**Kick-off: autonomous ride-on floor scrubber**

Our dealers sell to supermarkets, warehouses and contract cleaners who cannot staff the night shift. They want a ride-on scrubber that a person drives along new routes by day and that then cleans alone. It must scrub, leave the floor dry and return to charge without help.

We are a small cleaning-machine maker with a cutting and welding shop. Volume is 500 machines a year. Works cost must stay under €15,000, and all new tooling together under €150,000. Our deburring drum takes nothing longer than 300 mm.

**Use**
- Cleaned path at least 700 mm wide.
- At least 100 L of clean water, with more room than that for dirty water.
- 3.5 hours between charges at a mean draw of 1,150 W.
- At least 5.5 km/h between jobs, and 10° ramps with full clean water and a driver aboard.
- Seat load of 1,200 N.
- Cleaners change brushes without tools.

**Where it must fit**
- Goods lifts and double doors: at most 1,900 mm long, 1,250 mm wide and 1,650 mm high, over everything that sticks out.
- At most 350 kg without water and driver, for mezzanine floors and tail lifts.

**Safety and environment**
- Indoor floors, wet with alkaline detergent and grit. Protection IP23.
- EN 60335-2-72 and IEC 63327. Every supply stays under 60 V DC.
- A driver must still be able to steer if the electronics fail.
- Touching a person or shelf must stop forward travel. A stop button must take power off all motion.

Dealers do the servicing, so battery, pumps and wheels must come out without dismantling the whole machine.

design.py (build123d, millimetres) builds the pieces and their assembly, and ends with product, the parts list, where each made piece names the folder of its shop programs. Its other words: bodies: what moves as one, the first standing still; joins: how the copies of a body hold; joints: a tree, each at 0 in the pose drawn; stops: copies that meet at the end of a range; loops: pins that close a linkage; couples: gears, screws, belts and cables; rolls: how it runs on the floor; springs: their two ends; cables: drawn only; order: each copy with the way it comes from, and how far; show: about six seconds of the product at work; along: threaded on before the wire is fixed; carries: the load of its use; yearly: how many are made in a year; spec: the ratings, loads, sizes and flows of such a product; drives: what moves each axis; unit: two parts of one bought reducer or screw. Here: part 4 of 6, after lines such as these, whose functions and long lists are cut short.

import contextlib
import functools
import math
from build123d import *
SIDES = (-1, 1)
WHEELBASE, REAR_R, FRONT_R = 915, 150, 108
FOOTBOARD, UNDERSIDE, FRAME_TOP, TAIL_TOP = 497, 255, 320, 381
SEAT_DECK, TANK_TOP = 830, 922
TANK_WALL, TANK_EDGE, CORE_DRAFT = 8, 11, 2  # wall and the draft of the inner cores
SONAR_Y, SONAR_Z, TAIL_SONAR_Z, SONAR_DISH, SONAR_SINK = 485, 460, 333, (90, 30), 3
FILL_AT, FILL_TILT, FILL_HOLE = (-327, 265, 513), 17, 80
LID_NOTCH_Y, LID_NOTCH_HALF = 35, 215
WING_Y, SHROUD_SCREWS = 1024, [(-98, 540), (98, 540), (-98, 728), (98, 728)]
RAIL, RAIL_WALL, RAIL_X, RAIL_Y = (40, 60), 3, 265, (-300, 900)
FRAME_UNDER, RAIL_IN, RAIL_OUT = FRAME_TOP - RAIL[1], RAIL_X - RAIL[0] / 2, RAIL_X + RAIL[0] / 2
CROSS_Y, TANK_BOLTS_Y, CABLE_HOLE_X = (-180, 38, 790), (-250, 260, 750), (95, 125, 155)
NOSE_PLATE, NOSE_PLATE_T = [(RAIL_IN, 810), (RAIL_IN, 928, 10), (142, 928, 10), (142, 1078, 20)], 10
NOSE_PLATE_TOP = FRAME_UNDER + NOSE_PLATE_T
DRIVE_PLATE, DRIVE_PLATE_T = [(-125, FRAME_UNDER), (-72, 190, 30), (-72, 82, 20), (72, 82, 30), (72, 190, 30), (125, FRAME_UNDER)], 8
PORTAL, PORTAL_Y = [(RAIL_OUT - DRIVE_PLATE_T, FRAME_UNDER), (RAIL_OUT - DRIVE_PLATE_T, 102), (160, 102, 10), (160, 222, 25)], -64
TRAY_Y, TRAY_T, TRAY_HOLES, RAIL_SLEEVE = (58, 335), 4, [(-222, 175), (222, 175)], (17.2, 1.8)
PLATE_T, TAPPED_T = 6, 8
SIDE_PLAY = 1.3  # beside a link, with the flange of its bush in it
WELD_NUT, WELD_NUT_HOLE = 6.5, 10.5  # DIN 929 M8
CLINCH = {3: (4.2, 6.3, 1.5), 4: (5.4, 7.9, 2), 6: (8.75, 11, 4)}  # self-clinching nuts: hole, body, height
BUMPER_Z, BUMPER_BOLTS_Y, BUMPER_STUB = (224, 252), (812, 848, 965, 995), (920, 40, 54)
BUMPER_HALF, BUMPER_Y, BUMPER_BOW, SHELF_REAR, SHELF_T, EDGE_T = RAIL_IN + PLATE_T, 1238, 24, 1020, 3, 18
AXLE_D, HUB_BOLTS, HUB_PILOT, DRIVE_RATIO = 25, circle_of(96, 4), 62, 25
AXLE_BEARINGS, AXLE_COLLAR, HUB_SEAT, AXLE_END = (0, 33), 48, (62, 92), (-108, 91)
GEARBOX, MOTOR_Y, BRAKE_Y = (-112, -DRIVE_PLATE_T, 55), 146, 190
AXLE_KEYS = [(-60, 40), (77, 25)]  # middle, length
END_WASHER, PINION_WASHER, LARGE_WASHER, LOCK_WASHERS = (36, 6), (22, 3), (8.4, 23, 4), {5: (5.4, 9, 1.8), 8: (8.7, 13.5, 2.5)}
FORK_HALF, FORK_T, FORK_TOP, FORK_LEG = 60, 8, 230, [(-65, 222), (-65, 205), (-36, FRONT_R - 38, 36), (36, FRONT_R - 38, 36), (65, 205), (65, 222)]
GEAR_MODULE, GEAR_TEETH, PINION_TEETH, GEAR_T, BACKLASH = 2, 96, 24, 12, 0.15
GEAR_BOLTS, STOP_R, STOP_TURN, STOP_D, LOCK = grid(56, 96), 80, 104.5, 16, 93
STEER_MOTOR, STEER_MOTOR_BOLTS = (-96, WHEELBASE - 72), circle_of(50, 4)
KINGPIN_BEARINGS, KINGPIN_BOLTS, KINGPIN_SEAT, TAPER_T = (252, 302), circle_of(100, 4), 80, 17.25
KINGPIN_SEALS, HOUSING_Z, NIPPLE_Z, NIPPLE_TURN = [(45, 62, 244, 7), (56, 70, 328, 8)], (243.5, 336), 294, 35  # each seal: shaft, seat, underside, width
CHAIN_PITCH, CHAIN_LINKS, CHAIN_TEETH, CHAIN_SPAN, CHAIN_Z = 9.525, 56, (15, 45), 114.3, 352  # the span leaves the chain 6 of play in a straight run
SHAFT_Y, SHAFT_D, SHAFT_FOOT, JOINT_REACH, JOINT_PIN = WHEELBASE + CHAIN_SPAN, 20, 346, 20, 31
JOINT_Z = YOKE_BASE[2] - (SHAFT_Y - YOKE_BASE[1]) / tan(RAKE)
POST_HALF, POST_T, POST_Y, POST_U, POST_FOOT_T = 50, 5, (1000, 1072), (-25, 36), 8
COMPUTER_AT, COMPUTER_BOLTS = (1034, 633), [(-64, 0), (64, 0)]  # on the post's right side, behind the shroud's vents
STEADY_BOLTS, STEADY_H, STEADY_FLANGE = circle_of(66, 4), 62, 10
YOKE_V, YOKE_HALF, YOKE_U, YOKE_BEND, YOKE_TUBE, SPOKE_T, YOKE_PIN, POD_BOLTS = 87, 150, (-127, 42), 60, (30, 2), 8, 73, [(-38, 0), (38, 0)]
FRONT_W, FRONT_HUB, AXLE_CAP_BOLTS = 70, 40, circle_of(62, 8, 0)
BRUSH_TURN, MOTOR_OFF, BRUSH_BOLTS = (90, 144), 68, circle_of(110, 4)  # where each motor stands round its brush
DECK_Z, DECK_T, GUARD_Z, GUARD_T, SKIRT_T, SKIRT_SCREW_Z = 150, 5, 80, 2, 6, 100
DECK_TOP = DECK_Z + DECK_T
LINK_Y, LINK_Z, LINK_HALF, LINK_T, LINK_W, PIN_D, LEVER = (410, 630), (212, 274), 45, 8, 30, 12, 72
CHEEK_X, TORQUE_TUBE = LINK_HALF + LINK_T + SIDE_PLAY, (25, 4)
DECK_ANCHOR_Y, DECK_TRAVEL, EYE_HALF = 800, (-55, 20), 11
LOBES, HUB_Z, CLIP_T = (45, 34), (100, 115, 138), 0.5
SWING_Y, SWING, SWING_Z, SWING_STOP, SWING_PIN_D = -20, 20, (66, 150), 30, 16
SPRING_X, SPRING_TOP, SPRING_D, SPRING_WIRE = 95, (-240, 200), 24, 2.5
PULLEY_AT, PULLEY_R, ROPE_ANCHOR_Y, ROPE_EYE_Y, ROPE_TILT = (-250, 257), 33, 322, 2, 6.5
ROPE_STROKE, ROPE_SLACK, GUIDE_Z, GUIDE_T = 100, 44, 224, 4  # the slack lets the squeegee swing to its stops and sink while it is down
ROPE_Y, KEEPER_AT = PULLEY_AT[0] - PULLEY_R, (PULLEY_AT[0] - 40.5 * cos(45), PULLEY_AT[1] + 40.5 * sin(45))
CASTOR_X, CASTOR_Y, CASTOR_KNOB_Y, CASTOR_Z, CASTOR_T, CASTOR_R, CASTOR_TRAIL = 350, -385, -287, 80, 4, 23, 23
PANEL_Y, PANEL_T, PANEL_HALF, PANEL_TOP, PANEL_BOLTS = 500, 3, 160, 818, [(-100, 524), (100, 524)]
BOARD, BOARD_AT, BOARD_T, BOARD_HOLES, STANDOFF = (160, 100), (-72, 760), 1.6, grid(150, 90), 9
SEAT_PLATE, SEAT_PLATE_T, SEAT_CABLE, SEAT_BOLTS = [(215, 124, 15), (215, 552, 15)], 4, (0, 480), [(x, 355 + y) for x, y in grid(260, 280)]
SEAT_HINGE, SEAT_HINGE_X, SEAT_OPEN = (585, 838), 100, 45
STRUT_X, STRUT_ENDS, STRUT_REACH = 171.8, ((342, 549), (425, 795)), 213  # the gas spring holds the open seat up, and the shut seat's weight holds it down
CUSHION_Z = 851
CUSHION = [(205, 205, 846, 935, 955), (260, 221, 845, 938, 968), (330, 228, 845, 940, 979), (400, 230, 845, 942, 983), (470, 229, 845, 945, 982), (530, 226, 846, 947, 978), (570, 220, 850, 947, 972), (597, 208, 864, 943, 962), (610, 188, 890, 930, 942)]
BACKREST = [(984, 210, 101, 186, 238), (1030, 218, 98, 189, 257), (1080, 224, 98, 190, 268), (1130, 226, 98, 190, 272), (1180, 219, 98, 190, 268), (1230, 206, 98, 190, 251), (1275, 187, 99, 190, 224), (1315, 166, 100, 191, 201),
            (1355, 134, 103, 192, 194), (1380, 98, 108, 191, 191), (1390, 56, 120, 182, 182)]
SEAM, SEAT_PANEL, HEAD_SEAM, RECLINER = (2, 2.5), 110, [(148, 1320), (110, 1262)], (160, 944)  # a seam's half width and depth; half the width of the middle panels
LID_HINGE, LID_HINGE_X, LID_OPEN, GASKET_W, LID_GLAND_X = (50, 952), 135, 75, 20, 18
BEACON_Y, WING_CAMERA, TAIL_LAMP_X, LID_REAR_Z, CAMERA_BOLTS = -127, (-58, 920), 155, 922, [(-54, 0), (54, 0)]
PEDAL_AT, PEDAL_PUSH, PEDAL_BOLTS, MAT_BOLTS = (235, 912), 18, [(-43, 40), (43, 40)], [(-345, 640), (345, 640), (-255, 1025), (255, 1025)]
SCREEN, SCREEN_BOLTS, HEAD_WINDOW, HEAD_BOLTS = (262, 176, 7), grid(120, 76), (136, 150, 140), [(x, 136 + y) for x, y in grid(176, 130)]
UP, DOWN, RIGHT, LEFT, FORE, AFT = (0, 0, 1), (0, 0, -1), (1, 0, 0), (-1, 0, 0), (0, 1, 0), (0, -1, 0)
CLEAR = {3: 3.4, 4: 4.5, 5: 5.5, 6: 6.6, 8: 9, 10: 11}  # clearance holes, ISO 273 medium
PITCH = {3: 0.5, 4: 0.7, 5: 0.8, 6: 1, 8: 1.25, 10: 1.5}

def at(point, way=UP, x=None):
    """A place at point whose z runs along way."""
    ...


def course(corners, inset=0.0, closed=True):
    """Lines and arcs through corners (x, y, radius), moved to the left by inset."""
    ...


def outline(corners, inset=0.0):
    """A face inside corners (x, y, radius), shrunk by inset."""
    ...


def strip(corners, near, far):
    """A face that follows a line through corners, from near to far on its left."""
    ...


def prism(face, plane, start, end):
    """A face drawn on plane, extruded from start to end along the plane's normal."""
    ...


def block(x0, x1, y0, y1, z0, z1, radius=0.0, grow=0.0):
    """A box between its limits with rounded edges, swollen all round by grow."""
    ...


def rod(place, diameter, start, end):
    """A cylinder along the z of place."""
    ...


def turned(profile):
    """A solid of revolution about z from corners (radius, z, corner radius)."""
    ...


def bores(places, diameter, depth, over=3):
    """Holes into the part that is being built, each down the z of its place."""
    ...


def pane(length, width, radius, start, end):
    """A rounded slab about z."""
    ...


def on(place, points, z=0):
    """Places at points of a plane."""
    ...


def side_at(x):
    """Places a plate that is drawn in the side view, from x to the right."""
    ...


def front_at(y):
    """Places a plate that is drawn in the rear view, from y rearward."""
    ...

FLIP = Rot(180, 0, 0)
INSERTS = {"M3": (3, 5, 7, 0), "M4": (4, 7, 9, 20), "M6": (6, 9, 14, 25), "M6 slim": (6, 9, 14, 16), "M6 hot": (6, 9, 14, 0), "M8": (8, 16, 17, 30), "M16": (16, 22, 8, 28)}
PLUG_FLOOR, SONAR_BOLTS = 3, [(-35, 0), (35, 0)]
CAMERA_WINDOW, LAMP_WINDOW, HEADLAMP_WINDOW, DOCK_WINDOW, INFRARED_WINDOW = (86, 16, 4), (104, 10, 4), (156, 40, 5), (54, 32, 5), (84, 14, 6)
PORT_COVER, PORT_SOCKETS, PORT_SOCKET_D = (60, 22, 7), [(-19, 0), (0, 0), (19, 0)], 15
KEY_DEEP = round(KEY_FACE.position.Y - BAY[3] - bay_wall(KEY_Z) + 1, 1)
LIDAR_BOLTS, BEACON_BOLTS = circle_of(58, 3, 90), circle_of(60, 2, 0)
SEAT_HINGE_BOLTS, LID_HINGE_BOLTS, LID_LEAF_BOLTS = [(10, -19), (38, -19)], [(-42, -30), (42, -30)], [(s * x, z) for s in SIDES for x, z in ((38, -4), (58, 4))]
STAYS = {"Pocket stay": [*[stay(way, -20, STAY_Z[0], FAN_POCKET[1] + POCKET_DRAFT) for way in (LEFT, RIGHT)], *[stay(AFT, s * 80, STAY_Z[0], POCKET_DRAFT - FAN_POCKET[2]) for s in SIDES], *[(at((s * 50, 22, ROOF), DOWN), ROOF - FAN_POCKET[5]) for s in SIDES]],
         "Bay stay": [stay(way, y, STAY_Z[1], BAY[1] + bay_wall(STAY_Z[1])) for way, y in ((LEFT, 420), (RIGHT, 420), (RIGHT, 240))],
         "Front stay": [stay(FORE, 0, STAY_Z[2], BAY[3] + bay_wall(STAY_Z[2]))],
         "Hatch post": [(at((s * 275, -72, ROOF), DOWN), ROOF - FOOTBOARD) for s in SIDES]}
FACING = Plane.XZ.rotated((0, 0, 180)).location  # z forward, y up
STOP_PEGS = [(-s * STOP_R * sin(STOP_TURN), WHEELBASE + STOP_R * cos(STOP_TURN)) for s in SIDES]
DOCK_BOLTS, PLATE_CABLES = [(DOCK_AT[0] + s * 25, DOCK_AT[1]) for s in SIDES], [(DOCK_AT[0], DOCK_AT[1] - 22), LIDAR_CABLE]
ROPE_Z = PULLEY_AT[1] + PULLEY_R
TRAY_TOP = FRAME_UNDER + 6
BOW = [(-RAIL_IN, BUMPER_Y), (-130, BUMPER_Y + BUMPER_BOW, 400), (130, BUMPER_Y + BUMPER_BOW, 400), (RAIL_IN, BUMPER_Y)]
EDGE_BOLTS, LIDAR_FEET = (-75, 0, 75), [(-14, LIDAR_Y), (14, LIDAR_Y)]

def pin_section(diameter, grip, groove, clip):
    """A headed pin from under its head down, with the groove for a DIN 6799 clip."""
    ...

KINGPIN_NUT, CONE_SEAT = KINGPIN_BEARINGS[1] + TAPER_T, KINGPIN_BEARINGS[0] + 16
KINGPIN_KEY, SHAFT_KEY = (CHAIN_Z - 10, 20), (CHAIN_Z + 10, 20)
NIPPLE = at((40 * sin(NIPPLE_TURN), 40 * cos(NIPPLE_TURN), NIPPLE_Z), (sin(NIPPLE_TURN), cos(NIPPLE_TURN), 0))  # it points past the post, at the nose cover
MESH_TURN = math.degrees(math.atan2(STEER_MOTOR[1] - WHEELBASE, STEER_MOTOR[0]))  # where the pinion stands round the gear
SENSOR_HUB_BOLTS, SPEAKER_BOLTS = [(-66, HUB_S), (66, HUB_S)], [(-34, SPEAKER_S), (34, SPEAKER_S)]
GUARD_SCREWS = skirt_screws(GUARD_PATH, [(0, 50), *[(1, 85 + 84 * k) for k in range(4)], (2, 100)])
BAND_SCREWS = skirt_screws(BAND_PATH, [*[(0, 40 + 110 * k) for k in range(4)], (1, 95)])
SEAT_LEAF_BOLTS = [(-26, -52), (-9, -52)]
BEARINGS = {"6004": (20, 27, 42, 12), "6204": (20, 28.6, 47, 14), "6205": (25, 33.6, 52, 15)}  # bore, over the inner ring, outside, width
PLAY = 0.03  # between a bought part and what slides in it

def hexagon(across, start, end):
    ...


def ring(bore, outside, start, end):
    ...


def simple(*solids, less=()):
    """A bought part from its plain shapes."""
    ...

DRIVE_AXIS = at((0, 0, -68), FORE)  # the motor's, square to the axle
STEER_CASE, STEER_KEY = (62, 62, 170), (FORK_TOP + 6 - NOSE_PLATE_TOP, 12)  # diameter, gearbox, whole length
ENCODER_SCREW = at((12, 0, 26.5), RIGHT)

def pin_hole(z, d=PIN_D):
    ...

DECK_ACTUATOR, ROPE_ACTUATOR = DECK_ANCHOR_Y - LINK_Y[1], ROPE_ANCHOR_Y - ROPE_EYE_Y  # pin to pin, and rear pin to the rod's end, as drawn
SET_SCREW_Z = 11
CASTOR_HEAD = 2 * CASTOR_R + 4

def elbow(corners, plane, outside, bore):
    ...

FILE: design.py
def make_sensor_hub():
    return simple(pane(144, 56, 4, 0, 2), pane(120, 56, 4, 2, 24), less=[rod(Pos(x, 0), CLEAR[3], 0, 2) for x, _ in SENSOR_HUB_BOLTS])


def make_speaker():
    return simple(pane(78, 30, 6, 0, 2), rod(Pos(), 56, 0, 28), less=[turned([(0, 20), (8, 20), (25, 28), (0, 28)]), *[rod(Pos(x, 0), CLEAR[3], 0, 2) for x, _ in SPEAKER_BOLTS]])


def make_screen_case():
    length, width, thick = SCREEN
    return simple(pane(length, width, 12, 0, thick), pane(66, 36, 6, -14, 0), less=[pane(length - 36, width - 34, 2, thick - 1, thick), *[rod(Pos(x, y), 4, 0, thick - 1.5) for x, y in SCREEN_BOLTS]])


def make_screen_glass():
    return simple(pane(SCREEN[0] - 38.4, SCREEN[1] - 36.4, 2, SCREEN[2] - 1, SCREEN[2]))


def make_depth_camera():
    length, width, _ = CAMERA_WINDOW
    return simple(pane(124, 22, 10.5, 0, 3), pane(length - 1, width - 1, 4, -22, 0), less=[pane(length - 4, width - 5, 5, 1.5, 3), *[rod(Pos(x, y), 3.2, 0, 3) for x, y in CAMERA_BOLTS]])


def make_dome_lidar():
    return simple(turned([(0, -22), (22.5, -22), (22.5, 0), (32.5, 0), (32.5, 2), (23, 2), (23, 6), (21, 24, 19), (0, 24)]), less=[rod(Pos(x, y), 3.2, 0, 2) for x, y in LIDAR_BOLTS])


def make_scanning_lidar():
    return simple(turned([(0, 0), (23, 0), (23, 40), (20, 41), (19, 52, 3), (0, 52)]), less=[rod(Pos(x, 0), 3, 0, 6) for x, _ in LIDAR_FEET])


def make_sonar_pair():
    return simple(pane(SONAR_DISH[0] - 2, SONAR_DISH[1] - 2, 13, 0, 3), rod(Pos(), 6, -12, 0), *[rod(Pos(s * 17, 0), 22, 3, 5.5) for s in SIDES], less=[*[rod(Pos(x, y), CLEAR[4], 0, 3) for x, y in SONAR_BOLTS], *[rod(Pos(s * 17, 0), 16, 4, 6) for s in SIDES]])


def make_nose_sonar():
    return simple(rod(Pos(), 17, -18, 0), turned([(0, 0), (12, 0), (12, 2.5, 1), (8, 2.5), (8, 1.5), (0, 1.5)]))


def make_inlay(length, width, radius, deep, rim=2.5):
    """A lamp or sensor that fills an opening, with a rim that lies on the wall."""
    return simple(pane(length - 3, width - 3, radius - 1.5, -deep, 0), pane(length + 2 * rim, width + 2 * rim, radius + rim, 0, 1.5))


def make_inlay_seal(length, width, radius, wall):
    """Its rubber collar, which the opening squeezes by 14 %, with a lip behind the wall."""
    grown = lambda by, start, end: pane(length + 2 * by, width + 2 * by, radius + by, start, end)
    return simple(grown(0.25, -wall - 0.4, 0), grown(0.7, -wall - 2, -wall - 0.4), less=[grown(-1.5, -wall - 2, 0)])


def make_port_cover():
    return simple(pane(*PORT_COVER, 0, 1.5), *[rod(place, PORT_SOCKET_D + 0.8, -14, 0) for place in on(Pos(), PORT_SOCKETS)])


def make_cable_sleeve(hole, length):
    return simple(ring(hole - 3, hole + 0.5, -length, 0), ring(hole - 3, hole + 5, 0, 1.5))


def make_grommet(hole, panel):
    bore = {12: 8, 16: 12, 20: 15}[hole]
    return simple(ring(bore, hole, -panel, 0), ring(bore, hole + 4, 0, 2), ring(bore, hole + 1.2, -panel - 2, -panel))


def make_side_lamp():
    """Its lens is fluted."""
    flutes = [rod(at((0, y, 18.6), RIGHT), 4, -x, x) for y in range(-20, 21, 5) for x in [math.sqrt(22.5 ** 2 - y ** 2)]]
    return simple(turned([(0, -16), (11, -16), (11, 0), (28, 0), (28, 16, 4), (24, 16), (23.5, 18), (0, 18)]), less=flutes)


def make_beacon_base():
    return simple(turned([(0, 0), (42, 0), (42, 3), (24.5, 3), (24.5, 17), (0, 17)]), *[Rot(0, 0, 30 + 20 * k) * prism(outline([(23, 2), (40, 2), (28, 17), (23, 17)]), Plane.XZ, -2, 2) for k in range(18) if k % 9 < 7],
                  less=[rod(Pos(x, y), 3.2, 0, 3) for x, y in BEACON_BOLTS])


def make_beacon_lens():
    return simple(turned([(0, 17), (24, 17), (23, 40, 21), (0, 40)]))


def make_stop_body():
    return simple(rod(Pos(), 16, -34, 0), rod(Pos(), 24, 0, 10), less=[rod(Pos(), 12 + 2 * PLAY, 0, 10)])


def make_stop_button():
    return simple(turned([(0, 4), (6, 4), (6, 14), (10, 14), (10, 20), (15, 22), (15, 32, 3), (0, 32)]))


def make_key_switch():
    return simple(rod(Pos(), 20, -KEY_DEEP - 12, 0), turned([(0, 0), (14, 0), (14, 6, 2), (0, 6)]), less=[block(-1, 1, -5, 5, -10, 6)])


def make_safety_edge():
    """A rubber section with a ribbed nose, and a cap over each corner of the bumper."""
    low, high, path = BUMPER_Z[0] + 2, BUMPER_Z[1], course(BOW, closed=False)
    ribs = [corner for z in (low + 9, high - 9) for corner in ((EDGE_T, z - 1), (EDGE_T - 1.5, z), (EDGE_T, z + 1))]
    section = Plane(path @ 0, x_dir=Vector(UP).cross(path % 0), z_dir=path % 0).location * outline([(0, low), (EDGE_T, low, 6), *ribs, (EDGE_T, high, 6), (0, high)])
    with BuildPart() as edge:
        add(Solid.sweep(section, path))
        add([block(s * (RAIL_IN + 0.2), s * (BUMPER_HALF + 6), BUMPER_Y - 5.8, BUMPER_Y + EDGE_T + 1, low, high, 3) for s in SIDES])
        bores([at((x, BUMPER_Y + BUMPER_BOW, BUMPER_Z[0] + 12), AFT) for x in EDGE_BOLTS], 5, 10)
    return edge.part


def make_dock_contacts():
    return simple(pane(70, 30, 4, -8, 0), block(-16, 16, -30, 10, -50, 0), block(-16, 40, 10, 48, -80, -46, 3), block(-16, 16, -30, 20, -60, -40), less=[rod(Pos(s * 25, 0), CLEAR[6], -8, 0) for s in SIDES])


PEDAL_PIVOT, PEDAL_SLOPE = 13, 42


def make_pedal_base():
    return simple(block(-38, 38, -12, 95, 0, 4), Pos(0, PEDAL_BOLTS[0][1]) * pane(102, 24, 8, 0, 4), *[prism(outline([(-11, 0), (11, 0), (11, PEDAL_PIVOT + 11, 10.5), (-11, PEDAL_PIVOT + 11, 10.5)]), Plane.YZ, s * 31, s * 37) for s in SIDES],
                  rod(at((0, 0, PEDAL_PIVOT), RIGHT), 8, -38.5, 38.5), block(-16, 16, 55, 93, 0, 26, 3),
                  less=[rod(Pos(x, y), CLEAR[6], 0, 4) for x, y in PEDAL_BOLTS])


def make_pedal_treadle():
    tilted = Pos(0, 0, PEDAL_PIVOT) * Rot(PEDAL_SLOPE, 0, 0)
    return simple(rod(at((0, 0, PEDAL_PIVOT), RIGHT), 16, -30.5, 30.5), tilted * block(-30.5, 30.5, 0, 20, 0, 8), tilted * block(-33, 33, 16, 125, 2, 10, 2), *[tilted * block(-30, 30, y, y + 5, 9, 12) for y in range(30, 120, 16)],
                  *[tilted * prism(outline([(6, 3), (122, 3), (114, -24, 6), (74, -30, 10), (6, -4)]), Plane.YZ, s * 19, s * 23) for s in SIDES], less=[rod(at((0, 0, PEDAL_PIVOT), RIGHT), 8 + 2 * PLAY, -40, 40)])


# ---------------------------------------------------------------- seat, hinges and gas spring
SEAT_FOOT = SEAT_DECK + SEAT_PLATE_T


def padded(half, back, middle, bolster, banded=True):
    """The section of a cushion between its two bolsters, with a seam along each crest; a banded one has another near its back."""
    corner, (gap, deep) = min(24, (bolster - back) / 3), SEAM
    low, crest = back + corner, 0.84 * half
    side = [[(half - corner, back), (half - 0.45 * corner, back), (half, back + 0.45 * corner), (half, low - gap)], [(half, low - gap), (half - deep * banded, low)], [(half - deep * banded, low), (half, low + gap)],
            [(half, low + gap), (half, bolster - corner), (half, bolster), (crest + gap, bolster)], [(crest + gap, bolster), (crest, bolster - deep)], [(crest, bolster - deep), (crest - gap, bolster)],
            [(crest - gap, bolster), (0.64 * half, bolster), (0.64 * half, middle), (0.45 * half, middle)]]
    left, right = [[Edge.make_bezier(*[Vector(s * x, y) for x, y in curve]) for curve in side] for s in SIDES]
    return Wire([Edge.make_line(left[0] @ 0, right[0] @ 0), *right, Edge.make_line(right[-1] @ 1, left[-1] @ 1), *left[::-1]])


def stitched(pad, lines, plane, start, end):
    """A pad with seams sunk into the face that looks along the plane's normal."""
    under = Pos(-plane.z_dir * SEAM[1]) * pad
    for line in lines:
        pad = pad.cut(prism(strip(line, -SEAM[0], SEAM[0]), plane, start, end).cut(under))
    return pad


def make_seat_cushion():
    pad = Solid.make_loft([front_at(y) * padded(*section, banded=False) for y, *section in CUSHION])
    return simple(stitched(pad, [[(s * SEAT_PANEL, CUSHION[0][0] - 5), (s * SEAT_PANEL, CUSHION[-2][0])] for s in SIDES], Plane.XY, 920, 1000), less=[block(-300, 300, 0, 700, 700, CUSHION_Z)])


@functools.cache
def make_seat_back():
    pad, foot = Solid.make_loft([Pos(0, 0, z) * padded(*section) for z, *section in BACKREST]), BACKREST[0][0]
    seams = [*[[(s * x, z) for x, z in (*HEAD_SEAM, (SEAT_PANEL, foot + 25))] for s in SIDES], [(s * (SEAT_PANEL - 4), HEAD_SEAM[1][1]) for s in SIDES]]
    return simple(stitched(pad, seams, Plane(FACING), 170, 290), block(-190, 190, 101, 170, 935, foot + 20, 14))


def make_seat_frame():
    """Slide rails, pan, side brackets and the slide's lever."""
    under, (rear, front) = CUSHION_Z, (SEAT_BOLTS[0][1], SEAT_BOLTS[1][1])
    cheek = outline([(CUSHION[0][0] - 2, under), (CUSHION[0][0] - 2, 955), (195, 976, 5), (116, 980, 5), (108, under, 14)])
    with BuildPart() as frame:
        add([block(x - 16, x + 16, rear - 22, front + 18, SEAT_FOOT, under) for x, _ in SEAT_BOLTS[::2]])
        add(block(-205, 205, 125, CUSHION[0][0] - 2, under - 3, under + 2))
        add([prism(cheek, Plane.YZ, s * 190, s * 212) for s in SIDES])
        for s in SIDES:  # the recliner's pivot, its stop slots and a screw
            face = at((s * 212, *RECLINER), (s, 0, 0), FORE)
            add([rod(face, 28, 0, 4), rod(face, 13, 0, 7), rod(face * Pos(34, -s * 57), 12, 0, 3)])
            add([face * hexagon(5, 3, 7), *[face * Pos(x, -s * z) * Rot(0, 0, s * turn) * pane(length, 5, 2, -3, 0) for x, z, length, turn in ((-10, 33, 24, -15), (-6, 50, 38, 0), (26, 21, 12, 55))]], mode=Mode.SUBTRACT)
        add(elbow([(front, under - 7), (585, under - 7, 15), (627, 877)], Plane.YZ.offset(42), 8, 4))
        add([block(24, 84, 620, 634, 870, 884, 6), block(38, 120, front, front + 14, under - 11, under - 3)])
        add(make_seat_back(), mode=Mode.SUBTRACT)
        bores([at((x, y, SEAT_FOOT), DOWN) for x, y in SEAT_BOLTS], 8, 12)
    return frame.part


def knuckle(start, end, diameter=16):
    return rod(at((0, 0, 0), RIGHT), diameter, start, end)


def make_seat_hinge_base():
    """A lift-off hinge: with the clips drawn, the seat slides off to the left and frees the battery."""
    drop = SEAT_DECK - SEAT_HINGE[1]
    return simple(knuckle(0.2, 48), block(0.2, 48, -28, 0, drop, drop + 4), at((0.2, 0, 0), RIGHT) * turned([*pin_section(8.04, 45, 6, 0.75)[:8], (0, 0)]), less=[rod(Pos(x, y), CLEAR[6], drop, drop + 5) for x, y in SEAT_HINGE_BOLTS])


def make_seat_hinge_leaf():
    drop = SEAT_FOOT - SEAT_HINGE[1]
    return simple(knuckle(-44.6, -0.1, 15), block(-44.6, -0.1, -60, -3, drop, drop + 3), less=[knuckle(-45, 0, 8 + 2 * PLAY), *[rod(Pos(x, y), CLEAR[6], drop, drop + 4) for x, y in SEAT_LEAF_BOLTS]])


def make_lid_hinge_base():
    drop = TANK_TOP - LID_HINGE[1]
    return simple(block(-52, 52, -40, -6, drop, drop + 3), prism(outline([(-14, drop), (-4, drop), (6, 0), (-6, 0)]), Plane.YZ, -15, 15), knuckle(-15, 15), knuckle(-30, 30, 8), less=[rod(Pos(x, y), CLEAR[6], drop, drop + 4) for x, y in LID_HINGE_BOLTS])


def make_lid_hinge_leaf():
    back = LID_NOTCH_Y - LID_HINGE[0]
    return simple(block(-66, 66, back, back + 4, -12, 12), *[knuckle(s * 15.3, s * 31) for s in SIDES], *[block(s * 15.3, s * 31, back, 0, -6, 6) for s in SIDES],
                  less=[knuckle(-32, 32, 8 + 2 * PLAY), *[rod(place, CLEAR[6], 0, 5) for place in on(at((0, back, 0), FORE), LID_LEAF_BOLTS)]])


STRUT_RUN = Vector(0, *STRUT_ENDS[1]) - Vector(0, *STRUT_ENDS[0])


def strut_eye(z):
    return rod(at((0, 0, z), RIGHT), 16, -5, 5)


def make_strut_rod():
    """The lower pin is the origin."""
    return simple(strut_eye(0), rod(Pos(), 8, 5, STRUT_REACH), less=[pin_hole(0, 8)])


def make_strut_tube():
    top = STRUT_RUN.length
    return simple(strut_eye(top), rod(Pos(), 9, top - 22, top - 5), rod(Pos(), 18, top - STRUT_REACH, top - 18), less=[pin_hole(top, 8), rod(Pos(), 8 + 2 * PLAY, top - STRUT_REACH, top - 24)])


# ---------------------------------------------------------------- list of pieces
PIECES = {}
GREY, BLUE, RED, BLACK, DARK = "#4d535c plastic", "#7ea6ea plastic", "#e8503e", "#1c1d20 paint", "#2c2d30 plastic"


def made(material, finish, *names):
    PIECES.update({name: {"folder": name.lower().replace(" ", "_"), "material": material, "finish": finish} for name in names})


def bought(sold_as, *parts, **more):
    """Each part: name, material, finish, grams and its threads."""
    for name, material, finish, grams, *threads in parts:
        PIECES[name] = {"bought": sold_as, "material": material, "finish": finish, "grams": grams, **({"threads": threads} if threads else {}), **more}


def standard(name, sold_as, finish="zinc steel"):
    PIECES[name] = {"bought": sold_as, "finish": finish}
    return name


def thread(place, d, start, end, male=False, pitch=None):
    ends = [[round(v, 3) for v in (place * Pos(0, 0, z)).position] for z in (start, end)]
    return {"male": male, "d": d, "pitch": pitch or PITCH[d], "from": ends[0], "to": ends[1]}


def tapped(points, d, start, end):
    return [thread(Pos(x, y), d, start, end) for x, y in points]


made("HDPE", GREY, "Clean tank", "Lid")
made("HDPE", BLUE, "Recovery tank", "Column", "Head cover")
made("HDPE", DARK, "Hose spigot", "Standpipe", "Key tube", *STAYS)

made("ABS", GREY, "Nose cover", "Column shroud", "Lamp bezel", "Nose block")
made("mild steel S235", BLACK, "Frame rail", "Rail sleeve", "Cross member", "Steering plate", "Stop peg", "Drive plate", "Portal plate", "Swing hanger", "Swing lug", "Deck hanger", "Actuator lug", "Rope lug", "Pump tray", "Pulley cheek", "Spring tab",
     "Bumper hanger", "Bumper arm", "Bumper shelf", "Bumper bow", "Bumper stub", "Fork crown", "Fork leg", "Axle cap", "Yoke rim", "Yoke spoke", "Yoke hub", "Post side", "Post foot", "Post shelf", "Post web", "Post spine", "Post cap", "Post wing",
     "Deck plate", "Side guard", "Guard lug", "Deck band", "Deck tower", "Deck link", "Torque tube", "Lift lever", "Swing hub", "Swing yoke", "Swing cheek", "Upper arm", "Lower arm", "Arm tie", "Spring peg",
     "Carrier cheek", "Carrier lug", "Carrier bridge", "Carrier plate", "Battery tray", "Strut pin", "Seat plate", "Strut lug", "Hose hanger", "Actuator saddle")
made("structural steel S355", BLACK, "Kingpin")
made("steel C45", "blackened steel", "Rear axle", "Axle housing", "Axle spacer", "Kingpin housing", "Steering gear", "Steering pinion", "Front axle", "Wheel spacer", "End washer", "Pinion washer")
made("hardened shaft steel", "ground steel", "Steering shaft", "Yoke shaft")
made("stainless steel 304", "stainless steel", "Link pin", "Arm pin", "Eye pin", "Swing pin", "Squeegee beam", "Rear rib", "Front rib", "Squeegee outlet", "Castor bracket")
made("stainless steel 304", RED + " paint", "Rear band", "Front band")
made("aluminium 6061-T6", BLACK, "Shaft housing", "Brush hub", "Column sleeve", "Long column sleeve")
made("aluminium 5052-H32", "aluminium", "Electrical panel", "Head bracket")
made("acetal (POM)", DARK, "Rope pulley")
made("rubber NR", RED + " rubber", "Rear blade", "Front blade")
made("rubber EPDM", "#3b3f46 rubber", "Floor mat")
made("foam", "black foam", "Fan gasket")
made("FR4", "green", "Control board")
made("mild steel S235", BLACK, "Pump plate", "Doser plate", "Guide plate")
made("HDPE", DARK, "Side sonar tube", "Tail sonar tube")
made("steel C45", "blackened steel", "Distance tube", "Shaft spacer")

STEEL, ALU, COPPER = ("steel", "steel"), ("aluminium", BLACK), ("electrical steel and copper", "copper")
PLASTIC, RUBBER, SEAL, LENS = ("ABS", DARK), ("rubber", "#26272a rubber"), ("rubber EPDM", "#26272a rubber"), ("PC", "#14161a plastic")
bought("right-angle gearbox 25:1 with brushless motor 48 V 600 W, spring brake with a latching hand release, and encoder", ("Drive case", *ALU, 4300, *tapped(HUB_BOLTS, 8, GEARBOX[1], GEARBOX[1] - 16)), ("Drive stator", *COPPER, 2700),
       ("Drive rotor", *STEEL, 1550), ("Drive output", *STEEL, 1100), ("Drive brake", *ALU, 1700), ("Drive encoder", *PLASTIC, 60))
bought("offset gearbox 15:1 with brushless motor 48 V 450 W and Hall sensors", ("Brush case", *ALU, 2100, *tapped(BRUSH_BOLTS, 8, DECK_TOP, DECK_TOP + 13)), ("Brush stator", *COPPER, 3000), ("Brush rotor", *STEEL, 1600),
       ("Brush output", *STEEL, 1050, thread(Pos(), 8, HUB_Z[0] + 1, HUB_Z[0] + 22)))
bought("planetary gearbox 20:1 with brushless motor 48 V 150 W and Hall sensors", ("Steering case", *ALU, 900, *tapped(STEER_MOTOR_BOLTS, 5, 0, 10)), ("Steering stator", *COPPER, 850), ("Steering rotor", *STEEL, 380),
       ("Steering output", *STEEL, 340, thread(Pos(), 5, FORK_TOP - 0.5 - NOSE_PLATE_TOP, FORK_TOP + 12.5 - NOSE_PLATE_TOP)))
bought("three-stage bypass suction fan with brushless motor 48 V 550 W", ("Fan case", "aluminium", "aluminium", 1100), ("Fan stator", *COPPER, 1500), ("Fan rotor", *STEEL, 850))
bought("linear actuator 24 V 60 W, 3000 N, stroke 25, self-locking, with sprung nut and potentiometer", ("Deck actuator", *ALU, 850), ("Deck actuator rod", "steel", "chrome", 220))
bought("linear actuator 24 V 40 W, 1500 N, stroke 100, self-locking, with end switches and a tapped rod", ("Rope actuator", *ALU, 970), ("Rope actuator rod", "steel", "chrome", 320, thread(Pos(), 8, ROPE_ACTUATOR, ROPE_ACTUATOR - 15)))
bought("absolute encoder 14 bit 24 V, CAN, hollow shaft 12 with a set collar", ("Steering encoder", *ALU, 120), ("Encoder hub", *STEEL, 48, thread(ENCODER_SCREW, 4, 1, -6)))
bought("taper roller bearing 30206, 30 x 62 x 17.25", ("Kingpin bearing cup", *STEEL, 76), ("Kingpin bearing cone", *STEEL, 154))
bought("shaft lock nut KM6, M30 x 1.5, self-locking", ("Kingpin nut", *STEEL, 43, thread(Pos(), 30, 0, 7, pitch=1.5)))
bought("rotary shaft seal 32 x 52 x 7, NBR", ("Axle seal", "rubber NBR", "black rubber", 16))
for end, (shaft, seat, _, width) in zip(("Lower", "Upper"), KINGPIN_SEALS):
    bought(f"rotary shaft seal {shaft} x {seat} x {width}, NBR", (f"{end} kingpin seal", "rubber NBR", "black rubber", 20))
bought("grease nipple DIN 71412 A, M6", ("Grease nipple", *STEEL, 3, thread(Pos(), 6, 0, -5.5, male=True)))
bought("flanged rope eyelet 8.5 x 14, acetal", ("Rope guide", "acetal", DARK, 1.5))
bought("shaft circlip DIN 471 20 x 1.2, groove 19 x 1.3", ("Shaft circlip", "spring steel", "blackened steel", 1.3))
bought("shaft circlip DIN 471 25 x 1.2", ("Circlip", "spring steel", "blackened steel", 2), flexible=True)
bought("sprocket 06B-1, 15 teeth, bore 20, keyway 6", ("Small sprocket", *STEEL, 141, thread(at((0, 0, SET_SCREW_Z), FORE), 6, 17, 10)))
bought("sprocket 06B-1, 45 teeth, bore 25, keyway 8", ("Large sprocket", *STEEL, 880, thread(at((0, 0, SET_SCREW_Z), FORE), 6, 28, 12.5)))
bought(f"roller chain 06B-1, simplex, {CHAIN_LINKS} pitches", ("Chain", "steel", "grey steel", 220))
bought("universal joint 32, bore 20", ("Joint fork", *STEEL, 140), ("Joint cross", *STEEL, 28))
bought("steering wheel switch pod, horn and four buttons, by radio from its own cell", ("Switch pod", *PLASTIC, 260, *tapped(POD_BOLTS, 5, 0, 10)))
bought("ribbed domed tube plug 30 x 2", ("Rim plug", "TPE", DARK, 9))
bought("drive wheel 300 x 90, polyurethane on aluminium, steel hub with bore 25 keyed", ("Rear wheel", "aluminium", "white paint", 3300), ("Rear tyre", "polyurethane", "#74767a rubber", 1900))
bought("hub cap 54", ("Hub cap", "TPE", "#69727f plastic", 14))
bought("guide wheel 216 x 70, polyurethane on aluminium, for two 6204", ("Front wheel", "aluminium", "#a9abae paint", 2500), ("Front tyre", "polyurethane", "#55575a rubber", 880))
bought("disc brush 406 on a gimbal that stops at 3 degrees, with three-lobe socket and spring clip", ("Brush socket", "PA6", DARK, 130), ("Brush gimbal", "PA6", DARK, 80), ("Brush disc", "PP", DARK, 1350),
       ("Brush bristles", "nylon bristles", "#1b1b1c plastic", 900), ("Brush clip", "stainless spring steel 301", "steel", 22))
PIECES["Brush clip"]["flexible"] = True
bought("strip brush 70 high in a tapped channel, bent to the side guard", ("Side skirt", "nylon bristles, aluminium", "#1b1b1c plastic", 190, *[thread(p, 4, -GUARD_T, -GUARD_T - SKIRT_T) for p in GUARD_SCREWS]))
bought("strip brush 70 high in a tapped channel, bent to the deck band", ("Band skirt", "nylon bristles, aluminium", "#1b1b1c plastic", 190, *[thread(p, 4, -GUARD_T, -GUARD_T - SKIRT_T) for p in BAND_SCREWS]))
bought("fender roller 96 x 30, bore 10", ("Roller", "PP", "#6d6f73 plastic", 150))
bought("shoulder screw 10 x 32, M8, ISO 7379", ("Shoulder screw", *STEEL, 34, thread(Pos(), 8, 0, -12, male=True)))
for length in (16, 20):
    bought(f"star knob 40 with stainless stud M8 x {length}", (f"Star knob {length}", "PA6", DARK, 28, thread(Pos(), 8, 0, -length, male=True)))
bought("star knob 40, tapped through M8", ("Star nut", "PA6", DARK, 20, thread(Pos(), 8, 0, 14)))
bought("swivel castor 46 with stem M8", ("Castor stem", "steel", "zinc steel", 38, thread(Pos(), 8, CASTOR_HEAD + 14, CASTOR_Z + 14, male=True)), ("Castor fork", "steel", "zinc steel", 55), ("Castor wheel", "polyurethane", "#6d6f73 rubber", 34))
bought(f"extension spring {SPRING_D} x {SPRING_WIRE} with crossed hooks, free length 160", ("Squeegee spring", "stainless steel 302", "steel", 130))
bought("drain hose 38 with elbow, cuff and plug, 650 long", ("Clean drain hose", *RUBBER, 380))
bought("drain hose 38 with cuff and plug, 700 long", ("Dirty drain hose", *RUBBER, 360))
bought("ribbed stretch hose 38, 720 long and 1100 pulled out, with tank elbow", ("Suction hose", *RUBBER, 340))
bought("wire rope 3, stainless 7 x 19, with a swaged stud M8 and a swaged stop 8", ("Rope stud", "stainless steel", "steel", 20, thread(Pos(), 8, 0, -12, male=True)), ("Rope stop", "stainless steel", "steel", 2.7))
bought("exhaust hose 38 with elbow", ("Exhaust hose", *RUBBER, 150))
bought("worm-drive hose clamp 32 to 50, band 9, stainless", ("Hose clamp", "stainless steel", "steel", 18))
bought("worm-drive hose clamp 40 to 60, band 9, stainless", ("Elbow clamp", "stainless steel", "steel", 20))
bought("hose elbow 38", ("Squeegee elbow", *RUBBER, 95))
bought("hose clip 38", ("Hose clip", "PA6", DARK, 5))
bought("hose clip 46, low foot", ("Low cuff clip", "PA6", DARK, 8))
bought("hose clip 46, high foot", ("High cuff clip", "PA6", DARK, 12))
bought("edge trim seal with a hollow sponge bead, EPDM, joined to a ring", ("Lid seal", "EPDM foam rubber", "#1b1b1c rubber", 190))
bought("spin-weld tank boss 25, tapped M16 x 1.5", ("Tank boss", "HDPE", GREY, 4, thread(Pos(), 16, 2, -TANK_WALL, pitch=1.5)))
for sold_as, name, grams in (("screw plug", "Frost plug", 4), ("swivel push-in elbow for tube 10,", "Outlet elbow", 8), ("float switch 24 V,", "Low level switch", 18)):
    bought(f"{sold_as} M16 x 1.5 with an EPDM seal", (name, "PP", DARK, grams, thread(Pos(), 16, 0, -10, male=True, pitch=1.5)))
bought("debris basket with collar 40", ("Debris basket", "PP", DARK, 110))
bought("float shut-off for pipe 50, with a ball 54 of 3 mm wall", ("Float cage", "PP", DARK, 160), ("Float cuff", *SEAL, 12), ("Float ball", "PP", "white plastic", 23))
bought("float switch 24 V with push-in seal 20", ("Level switch", "PP", "white plastic", 20), ("Level switch seal", *SEAL, 3))
bought("spin-weld filler neck 80", ("Filler neck", "HDPE", DARK, 45, thread(Pos(), FILL_HOLE + 6, 3, 24, male=True, pitch=6)))
bought("vented tank cap 86", ("Filler cap", "PP", DARK, 90, thread(Pos(), FILL_HOLE + 6, 6, 24, pitch=6)))
bought("diaphragm pump 24 V 30 W, 4 L/min", ("Water pump", *PLASTIC, 620))
bought("solenoid valve 24 V 8 W, two outlets", ("Solenoid valve", *PLASTIC, 210))
bought("peristaltic dosing pump 24 V 5 W", ("Dosing pump", *PLASTIC, 160))
bought("shut-off valve with screw-off strainer bowl, spin-weld spigot 20 and two push-in ports 10", ("Strainer valve", "HDPE", DARK, 60))
bought("bulkhead nozzle M12 for tube 8", ("Nozzle", "PP", DARK, 6, thread(Pos(), 12, 0, -14, male=True, pitch=1.5)))
bought("detergent tank 5 L with cap and feet", ("Detergent tank", "HDPE", "white plastic", 480))
bought("lithium-ion battery 51.8 V 78 Ah in a steel case, with protection circuit, thermistors and a fused charge port", ("Battery", "steel case, cells", BLACK, 36000))
bought("two-channel brushless traction controller 48 V 2 x 50 A with brake outputs and a forward-enable input, CAN", ("Traction controller", "aluminium", "aluminium", 1100))
bought("three-channel brushless controller 48 V 3 x 30 A, CAN", ("Cleaning controller", "aluminium", "aluminium", 1000))
bought("DC-DC converter 48 to 24 V 360 W, limited to 15 A", ("Converter", "aluminium", "aluminium", 420))
bought("contactor 48 V 150 A with a timed 22 ohm precharge path, coil 24 V", ("Contactor", *PLASTIC, 430))
bought("charge relay 80 V 40 A, normally open, coil 24 V with a diode", ("Charge relay", *PLASTIC, 90))
bought("brushless servo driver 48 V 10 A with a 15 A fuse, CAN", ("Steering driver", "aluminium", "aluminium", 230))
bought("fuse block 80 V with a 100 A main fuse and a 10 A fuse for the key switch", ("Fuse block", *PLASTIC, 120))
bought("navigation computer 24 V 40 W with heat sink and fan, inertial sensor, radio, six USB 3 ports and Ethernet", ("Computer", *ALU, 560))
bought("USB 3 and Ethernet hub 24 V 3 W", ("Sensor hub", *ALU, 150))
bought("USB speaker 57 with its amplifier, 5 V 3 W", ("Speaker", *PLASTIC, 70))
bought("touch screen 10.1 inch 24 V 8 W", ("Screen", *PLASTIC, 420, *tapped(SCREEN_BOLTS, 4, 0, SCREEN[2] - 1.5)), ("Screen glass", "glass", "#dfe6ee plastic", 80))
bought("depth camera 5 V 2 W, USB", ("Depth camera", *LENS, 75))
bought("dome lidar 24 V 7 W", ("Dome lidar", *LENS, 200))
bought("scanning lidar 24 V 3 W, Ethernet", ("Scanning lidar", *LENS, 130, *tapped([(x, 0) for x, _ in LIDAR_FEET], 3, 0, 6)))
bought("ultrasonic sensor pair 24 V, CAN, IP68", ("Sonar pair", *PLASTIC, 30))
for sold_as, *part in (("ultrasonic sensor 20, 24 V,", "Nose sonar", *PLASTIC, 12), ("infrared docking sensor 24 V", "Infrared sensor", *LENS, 25), ("docking camera 5 V 1 W, USB,", "Docking camera", "PC", GREY, 30),
                       ("LED headlamp 24 V 10 W", "Headlamp", "PC", "white plastic", 120), ("LED tail lamp 24 V 2 W", "Tail lamp", "PC", "white plastic", 18)):
    bought(sold_as + " in a push-in seal", part, (part[0] + " seal", *SEAL, 3))
bought("LED side lamp 55, 24 V 2 W, M22", ("Side lamp", *PLASTIC, 45, thread(Pos(), 22, 0, -16, male=True, pitch=1)))
bought("LED beacon 24 V 3 W", ("Beacon", *PLASTIC, 45), ("Beacon lens", "PC", "#e9a23b plastic", 25))
bought("service socket with rubber cover", ("Port cover", *RUBBER, 14))
bought("emergency stop 16, two break contacts, 24 V", ("Stop switch", "PA6", RED + " plastic", 18, thread(Pos(), 16, 0, -14, male=True, pitch=1)), ("Stop button", "PA6", RED + " plastic", 10))
bought("key switch 48 V with sealed sleeve M20", ("Key switch", "zinc", BLACK, 95, thread(Pos(), 20, -KEY_DEEP + 2, -KEY_DEEP - 12, male=True, pitch=1.5)))
for d, pitch, high in ((12, 1.5, 5), (20, 1.5, 3), (22, 1, 2.5)):
    bought(f"hex lock nut M{d}x{pitch}", (f"Panel nut M{d}", "brass", "nickel", 3, thread(Pos(), d, 0, high, pitch=pitch)))
for hole, length in ((24, 41), (16, 10)):
    bought(f"rubber cable bushing for a {hole} mm hole, {length} long", (f"Cable sleeve {hole}x{length}", *RUBBER, 4))
for hole, panel in ((12, 3), (12, 4), (16, 5), (20, 4)):
    bought(f"push-in rubber grommet for a {hole} mm hole, {panel} mm panel", (f"Grommet {hole}x{panel}", *RUBBER, 1), flexible=True)
bought("safety edge 24 V on a tapped rail", ("Safety edge", *RUBBER, 260, *[thread(at((x, BUMPER_Y + BUMPER_BOW, BUMPER_Z[0] + 12), AFT), 5, 0, -10) for x in EDGE_BOLTS]))
bought("charging contact block 60 V 30 A with two pilot contacts that make last", ("Dock contacts", "PA6 and copper", "#4a4c50 plastic", 260))
bought("accelerator pedal with return spring and two Hall tracks, 5 V, 0.5 to 4.5 V and half of that", ("Pedal base", *ALU, 330), ("Pedal", *ALU, 290))
bought("driver's seat with slide rails and seat switch", ("Seat frame", "steel", BLACK, 5200, *tapped(SEAT_BOLTS, 8, SEAT_FOOT, SEAT_FOOT + 12)), ("Seat cushion", "vinyl on a moulded pad", "#3a3a3c leather", 2900), ("Seat back", "vinyl on a moulded pad", "#3a3a3c leather", 3600))
bought("heavy lift-off hinge 96, pin 8 grooved for a DIN 6799 clip", ("Seat hinge", "steel", BLACK, 130), ("Seat hinge leaf", "steel", BLACK, 90))
bought("torque hinge 132, 6 N m, with a stop at 75 degrees", ("Lid hinge", "stainless steel", BLACK, 150), ("Lid hinge leaf", "stainless steel", BLACK, 145))
bought("gas spring with eyes 8/18, stroke 150, length 385, 200 N", ("Gas spring rod", *STEEL, 95), ("Gas spring", "steel", BLACK, 170))
for name, material in (("Weld nut", "steel"), ("Stainless weld nut", "stainless steel 304")):
    bought(f"hexagon weld nut DIN 929 M8, {material}", (name, material, "steel", 5, thread(Pos(), 8, -0.9, WELD_NUT)))
bought("flanged compression limiter M6 x 3", ("Limiter", "steel", "blackened steel", 2))
for size, (d, outside, length, plug) in INSERTS.items():
    kind, pitch = ("closed", None) if d < 16 else ("open", 1)
    brass = (f"Insert {size}", "brass", "brass", round(length * (outside ** 2 - d ** 2) / 140, 1), thread(Pos(), d, 0, (d < 16) - length, pitch=pitch))
    if plug:
        bought(f"{kind} spin-weld plug {plug} with a moulded-in brass thread M{d}", (f"Insert plug {size}", "HDPE", GREY, round((length + PLUG_FLOOR * (d < 16)) * (plug ** 2 - outside ** 2) / 1250, 1)), brass)
    else:
        bought(f"knurled {kind} brass heat-set insert M{d}, {outside} x {length}", brass)
for width, high, length in ((8, 7, 40), (8, 7, 25), (8, 7, 20), (6, 6, 25), (6, 6, 20), (5, 5, 12)):
    bought(f"parallel key DIN6885 A {width} x {high} x {length}", (f"Key {width}x{length}", *STEEL, round(width * high * length / 135)))
for bore, length in ((12, 9), (12, 7), (16, 12)):
    bought(f"flanged plain bush {bore} x {bore + 2} x {length}", (f"Bush {bore}x{length}", "acetal", "#d8d2b8 plastic", 1))
for size in BEARINGS:
    standard(f"Inner ring {size}", f"BEARING {size}", "steel")
    standard(f"Outer ring {size}", f"BEARING {size}", "steel")
for groove in (6, 9, 12):
    standard(f"E-clip {groove}", f"DIN6799 {groove}")
for length in (32, 50):
    standard(f"Pin 6x{length}", f"ISO2338 6x{length}", "steel")
for d, (bore, outside, thick) in LOCK_WASHERS.items():
    bought(f"wedge lock washer pair M{d}, DIN 25201, {bore} x {outside} x {thick}", (f"Lock washer M{d}", "steel", "zinc steel", round(thick * (outside ** 2 - bore ** 2) / 162, 1)))
for d in CLINCH:
    standard(f"Clinch nut M{d}", f"CLINCH M{d}")
standard("Standoff", f"STANDOFF M3x{PANEL_T + STANDOFF}")
standard("Clinch stud", "STUD M4x12")
standard("Stop nut", "ISO10511 M4")
standard("Lock nut M6", "ISO7040 M6")
bought("hardened thick washer DIN 6340 M8, 8.4 x 23 x 4", ("Large washer M8", "steel", "zinc steel", 11))
bought("self-adhesive peelable laminated shim 9 x 24, 12 thick", ("Tray shim", "aluminium", "aluminium", 8))
bought("self-adhesive peelable laminated shim 3.4 x 10, 2 thick", ("Cover shim", "aluminium", "aluminium", 0.2))
standard("Nut M8", "ISO4035 M8")
# Cap and set screws are plated black with zinc-nickel, the others are blackened stainless, and all carry a thread-locking patch
SCREWS = {"Cap screw": "ISO4762", "Hex screw": "ISO4017", "Button screw": "ISO7380", "Countersunk screw": "ISO10642", "Set screw": "ISO4026", "Band screw": "ISO7380"}


# ---------------------------------------------------------------- assembly: every copy with its place, body, joins and step
PLACES, BODIES, JOINS, ORDER, JOINTS = {}, {"frame": []}, [], [], []
BENCHES = [ORDER]  # the steps of the product, then of each group that is being built


def listed(vector):
    return [round(v, 6) for v in Vector(vector)]


def axis(place):
    return Plane(place).z_dir


def copy(name, place, body):
    PLACES.setdefault(name, []).append(place)
    BODIES.setdefault(body, []).append(f"{name}-{len(PLACES[name])}")
    return BODIES[body][-1]


def step(copies, way, far, **how):
    """way: the side that they come from, or a list of moves from their place outward."""
    moves = {"path": [listed(move) for move in way]} if isinstance(way, list) else {"from": listed(Vector(way).normalized()), "travel": far}
    BENCHES[-1].append({"put": copies, **(how or moves)})


def join(how, one, *others):
    JOINS.extend([one, other, how] for other in others)


def put(name, place, body="frame", way=None, far=60, **joins):
    """One copy; it comes down its own z unless a way is given. weld=, press= and so on name what it is joined to."""
    new = copy(name, place, body)
    step([new], axis(place) if way is None else way, far)
    for how, others in joins.items():
        join(how, new, *([others] if isinstance(others, str) else others))
    return new


def unit(parts, place, way=None, far=60):
    """The parts of one bought unit: name and body, and a place if it is not the unit's."""
    new = [copy(name, own[0] if own else place, body) for name, body, *own in parts]
    step(new, axis(place) if way is None else way, far)
    return new


def screws(kind, d, length, places, body="frame", way=None, far=12):
    name = standard(f"{kind} M{d}x{length}", f"{SCREWS[kind]} M{d}x{length}", RED + " paint" if kind == "Band screw" else "blackened steel")
    if kind not in ("Cap screw", "Set screw"):
        PIECES[name]["material"] = "stainless steel A2"
    return [put(name, place, body, way, length + far) for place in places]


def inserts(table, into, body="frame"):
    for size, places in table.items():
        _, _, length, plug = INSERTS[size]
        for place in places:
            if plug:
                join("weld", unit([(f"Insert plug {size}", body), (f"Insert {size}", body)], place, far=length + 8)[0], into)
            else:  # pressed in hot
                put(f"Insert {size}", place, body, far=length + 5, press=into)


@contextlib.contextmanager
def group(name, way, far=None):
    """What is put inside is built aside, and then fitted as one."""
    BENCHES.append([])
    yield
    ORDER.append({"group": name, "steps": BENCHES.pop()})
    step(["@" + name], way, far)


def joint(name, parent, body, point, direction, limits=None, kind="hinge", **more):
    JOINTS.append({"name": name, "type": kind, "on": parent, "moves": body, "at": listed(point), "axis": listed(direction), **({"range": list(limits)} if limits else {}), **more})


def plates(half, thick):
    """Both places of a pair of side plates whose inner faces are half from the middle."""
    return [side_at(-half - thick), side_at(half)]


def pinned(name, y, z, grip, body, way=DOWN):
    """A headed pin across the machine, and its clip, which comes from way."""
    head = at((grip / 2, y, z), RIGHT)
    put(name, head, body, far=grip + 12)
    put("E-clip 9", head * Pos(0, 0, -grip - 1.1) * Rot(0, 0, -90 * way[2]), body, way, 25)


def keyed(name, place, shaft, middle, depth, body):
    return put(name, place * at((shaft / 2 - depth, 0, middle), RIGHT, UP), body, far=20)


def bearing(size, place, inner, outer, way=None, far=30):
    return unit([(f"Inner ring {size}", inner), (f"Outer ring {size}", outer)], place, way, far)


def roller(name, foot, parent):
    """On the weld nut at foot."""
    seat = foot * Pos(0, 0, WELD_NUT)
    put("Roller", seat, name)
    put("Shoulder screw", seat, parent)
    joint(name, parent, name, seat.position, UP)


def end_screw(face, body, d=8):
    """Holds a hub on the end of its shaft: a thick washer, a lock washer and a screw."""
    name, thick = ("End washer", END_WASHER[1]) if d == 8 else ("Pinion washer", PINION_WASHER[1])
    put(name, face, body, far=25)
    put(f"Lock washer M{d}", face * Pos(0, 0, thick), body, far=20)
    screws(*(("Hex screw", 8, 25) if d == 8 else ("Cap screw", 5, 16)), [face * Pos(0, 0, thick + LOCK_WASHERS[d][2])], body)


def clinched(d, places, sheet, body="frame"):
    for place in places:
        put(f"Clinch nut M{d}", place, body, far=12, press=sheet)


def sealed(name, place, wall, body="frame", far=40):
    """A unit that is pushed into a wall with its rubber seal."""
    _, seal = unit([(name, body), (name + " seal", body)], place, far=far)
    join("press", seal, wall)


def clamped_hose(name, band, way, far=None, **joins):
    """The clamp is slid over the hose's end, and is tightened once the hose is on its spigot."""
    with group(name.lower(), way, far):
        hose = put(name, Pos(), **joins)
        put("Hose clamp", band, way=-axis(band), far=25, clamp=hose)


def build_frame():
    middle = FRAME_TOP - RAIL[1] / 2
    rails = [put("Frame rail", Pos(s * RAIL_X, 0, middle)) for s in SIDES]
    for s, rail in zip(SIDES, rails):
        for y in TANK_BOLTS_Y:
            put("Rail sleeve", Pos(s * RAIL_X, y, FRAME_UNDER), far=70, weld=rail)
    rear, centre, front = [put("Cross member", Pos(0, y, middle) * Rot(0, 0, 90), far=80, weld=rails) for y in CROSS_Y]
    nose = put("Steering plate", Pos(0, 0, FRAME_UNDER), way=DOWN, weld=[*rails, front])
    for x, y in STOP_PEGS:
        put("Stop peg", Pos(x, y, NOSE_PLATE_TOP), way=DOWN, weld=nose)
    drives = [put("Drive plate", place, way=DOWN, weld=rail) for place, rail in zip(plates(RAIL_OUT - DRIVE_PLATE_T, DRIVE_PLATE_T), rails)]
    put("Portal plate", front_at(PORTAL_Y), way=DOWN, far=200, weld=[*rails, *drives])
    hanger = put("Swing hanger", front_at(CROSS_Y[1] - RAIL[0] / 2), way=UP, far=290, weld=centre)
    for z in (SWING_Z[0] - 8 - SIDE_PLAY, SWING_Z[1] + SIDE_PLAY):
        put("Swing lug", Pos(0, SWING_Y, z), way=AFT, far=150, weld=hanger)
    tray = put("Pump tray", Pos(0, 0, TRAY_TOP - TRAY_T), far=70, weld=[*rails, centre])
    for place in plates(CHEEK_X, PLATE_T):
        put("Deck hanger", place, way=DOWN, far=80, weld=front)
    for place in plates(EYE_HALF, PLATE_T):
        put("Actuator lug", place * Pos(DECK_ANCHOR_Y, LINK_Z[1] + LEVER), way=UP, weld=front)
        put("Rope lug", place * Pos(ROPE_ANCHOR_Y, ROPE_Z), way=UP, weld=tray)
    cheeks = [put("Pulley cheek", place, way=AFT, far=120, weld=rear) for place in plates(EYE_HALF, PLATE_T)]
    guide = Pos(0, ROPE_Y, GUIDE_Z)
    put("Rope guide", guide, way=DOWN, far=20, press=put("Guide plate", guide, way=DOWN, weld=cheeks))
    for s, place in zip(SIDES, plates(RAIL_IN - TAPPED_T, TAPPED_T)):
        put("Spring tab", side_at(s * SPRING_X - 1.5), way=AFT, far=120, weld=rear)
        put("Bumper hanger", place, way=DOWN, weld=[nose, front])
    for member, y, used in zip((rear, centre, front), CROSS_Y, (CABLE_HOLE_X[1:2], CABLE_HOLE_X[1:2], CABLE_HOLE_X)):
        for x in used:
            put("Cable sleeve 24x41", at((x, y - RAIL[0] / 2, middle), AFT), press=member)
    for x, y in PLATE_CABLES:
        put("Cable sleeve 16x10", Pos(x, y, NOSE_PLATE_TOP), far=20, press=nose)
    for x, y in TRAY_HOLES:
        put("Grommet 20x4", Pos(x, y, TRAY_TOP), far=20, press=tray)


def build_rear_drive(s, side):
    seat, wheel, rotor = at((s * RAIL_OUT, 0, REAR_R), (s, 0, 0), (0, 0, -s)), f"{side} wheel", f"{side} rotor"
    unit([("Drive case", "frame"), ("Drive stator", "frame"), ("Drive brake", "frame"), ("Drive encoder", "frame"), ("Drive rotor", rotor), ("Drive output", wheel)], seat, [(-12 * s, 0, 0), (0, 0, -200)])
    with group(f"{side} axle", axis(seat), 130):
        housing = put("Axle housing", seat)
        rings = [bearing("6205", seat * Pos(0, 0, AXLE_BEARINGS[0]), wheel, "frame", -axis(seat))]
        put("Axle spacer", seat, wheel)
        rings.append(bearing("6205", seat * Pos(0, 0, AXLE_BEARINGS[1]), wheel, "frame"))
        join("press", housing, *[outer for _, outer in rings])
        put("Rear axle", seat, wheel, far=180, press=[inner for inner, _ in rings])
        put("Axle seal", seat * Pos(0, 0, AXLE_COLLAR + 2), far=70, press=housing)
        put("Circlip", seat * Pos(0, 0, -1.2), wheel, -axis(seat), 120)
        for (middle, length) in AXLE_KEYS:
            keyed(f"Key 8x{length}", seat, AXLE_D, middle, 4, wheel)
    screws("Cap screw", 8, 30, on(seat, HUB_BOLTS, 10))
    end_screw(seat * Pos(0, 0, GEARBOX[0] + 2) * FLIP, wheel)
    joint(wheel, "frame", wheel, seat.position, LEFT)
    joint(rotor, "frame", rotor, (seat * DRIVE_AXIS).position, FORE)
    return seat


def fit_rear_wheel(seat, wheel):
    centre, _ = unit([("Rear wheel", wheel), ("Rear tyre", wheel)], seat, far=110)
    end_screw(seat * Pos(0, 0, HUB_SEAT[1]), wheel)
    put("Hub cap", seat, wheel, far=30, press=centre)


KINGPIN = Pos(0, WHEELBASE, 0)


def build_steering():
    with group("kingpin housing", UP, 100):
        housing = put("Kingpin housing", KINGPIN)
        cones = []
        for place in (KINGPIN * Pos(0, 0, KINGPIN_BEARINGS[0] + TAPER_T) * FLIP, KINGPIN * Pos(0, 0, KINGPIN_BEARINGS[1])):
            cup, cone = unit([("Kingpin bearing cup", "frame"), ("Kingpin bearing cone", "fork")], place, far=45)
            join("press", cup, housing)
            cones.append(cone)
        put("Lower kingpin seal", KINGPIN * Pos(0, 0, sum(KINGPIN_SEALS[0][2:])) * FLIP, far=20, press=housing)
    screws("Cap screw", 8, 20, on(KINGPIN, KINGPIN_BOLTS, NOSE_PLATE_TOP + 10))
    put("Grease nipple", KINGPIN * NIPPLE, far=20)
    motor = Pos(*STEER_MOTOR, NOSE_PLATE_TOP)
    shaft = motor * Rot(0, 0, (1 + GEAR_TEETH / PINION_TEETH) * MESH_TURN + 180 + 180 / PINION_TEETH)
    unit([("Steering case", "frame"), ("Steering stator", "frame"), ("Steering rotor", "steering rotor"), ("Steering output", "pinion", shaft)], motor, far=160)
    screws("Cap screw", 5, 16, [motor * Pos(x, y, -NOSE_PLATE_T) * FLIP for x, y in STEER_MOTOR_BOLTS])
    keyed("Key 5x12", shaft, 14, STEER_KEY[0], 3, "pinion")
    hub = KINGPIN * at((0, 0, FRONT_R), RIGHT)
    with group("fork", DOWN, 240):
        fork = put("Fork crown", KINGPIN, "fork")
        for place in plates(FORK_HALF - FORK_T, FORK_T):
            put("Fork leg", KINGPIN * place, "fork", DOWN, weld=fork)
        join("press", put("Kingpin", KINGPIN, "fork", weld=fork), cones[0])
        put("Steering gear", KINGPIN * Pos(0, 0, FORK_TOP), "fork", far=200)
        screws("Cap screw", 8, 20, on(KINGPIN, GEAR_BOLTS, FORK_TOP + GEAR_T), "fork")
        screws("Cap screw", 8, 12, on(KINGPIN, [(0, STOP_R)], FORK_TOP + GEAR_T), "fork")
        with group("front wheel", DOWN, 170):
            wheel, _ = unit([("Front wheel", "front wheel"), ("Front tyre", "front wheel")], hub)
            ends = [KINGPIN * at((0, 0, FRONT_R), (s, 0, 0)) for s in SIDES]
            rings = [bearing("6204", ends[0] * Pos(0, 0, FRONT_HUB - 14), "fork", "front wheel")]
            put("Distance tube", hub, "fork", far=80)
            rings.append(bearing("6204", ends[1] * Pos(0, 0, FRONT_HUB - 14), "fork", "front wheel"))
            join("press", wheel, *[outer for _, outer in rings])
            put("Front axle", hub, "fork", far=110, press=[inner for inner, _ in rings])
            for end in ends:
                put("Wheel spacer", end * Pos(0, 0, FRONT_HUB), "fork", far=25)
        for end in ends:
            put("Axle cap", end * Pos(0, 0, FORK_HALF), "fork", far=20)
            screws("Button screw", 4, 10, on(end, AXLE_CAP_BOLTS[1::2], FORK_HALF + 3), "fork")
            screws("Button screw", 10, 30, [end * Pos(0, 0, FORK_HALF + 3)], "fork")
    put("Kingpin nut", KINGPIN * Pos(0, 0, KINGPIN_NUT), "fork", far=110)
    put("Key 8x20", KINGPIN * at((25 / 2 - 4, 0, KINGPIN_KEY[0]), RIGHT, UP), "fork", [(8, 0, 0), (0, 0, 100)])
    put("Upper kingpin seal", KINGPIN * Pos(0, 0, KINGPIN_SEALS[1][2]), far=110, press=housing)  # it runs on the sprocket's hub
    large = KINGPIN * Pos(0, 0, CHAIN_Z) * FLIP
    put("Large sprocket", large, "fork", UP, 100)
    screws("Set screw", 6, 16, [large * at((0, 12.5 + 16, SET_SCREW_Z), FORE)], "fork")
    below = shaft * Pos(0, 0, FORK_TOP - 1 - NOSE_PLATE_TOP)
    put("Steering pinion", below, "pinion", DOWN, 40)
    end_screw(below * FLIP, "pinion", 5)
    joint("steering", "frame", "fork", KINGPIN.position, UP, (-LOCK, LOCK))
    joint("front wheel", "fork", "front wheel", hub.position, LEFT)
    joint("pinion", "frame", "pinion", motor.position, UP)
    joint("steering rotor", "frame", "steering rotor", motor.position, UP)


def shaft_housing(name, place, body, way):
    """Two 6004 bearings and their spacer in the housing; the ground h6 shaft slides into them."""
    with group(name, way, 110):
        housing = put("Shaft housing", place)
        rings = [bearing("6004", place, body, "frame", -axis(place))]
        put("Shaft spacer", place, body)
        rings.append(bearing("6004", place * Pos(0, 0, STEADY_H - 12), body, "frame"))
        join("press", housing, *[outer for _, outer in rings])


CROSS_AT = Pos(0, SHAFT_Y, JOINT_Z)
COMPUTER_FACE = at((POST_HALF + POST_T, *COMPUTER_AT), RIGHT, UP)
WING_PLACES = [front_at(WING_Y + POST_T) * Pos(x, z) * Rot(0, 0, 180 * (x < 0)) for x, z in SHROUD_SCREWS]
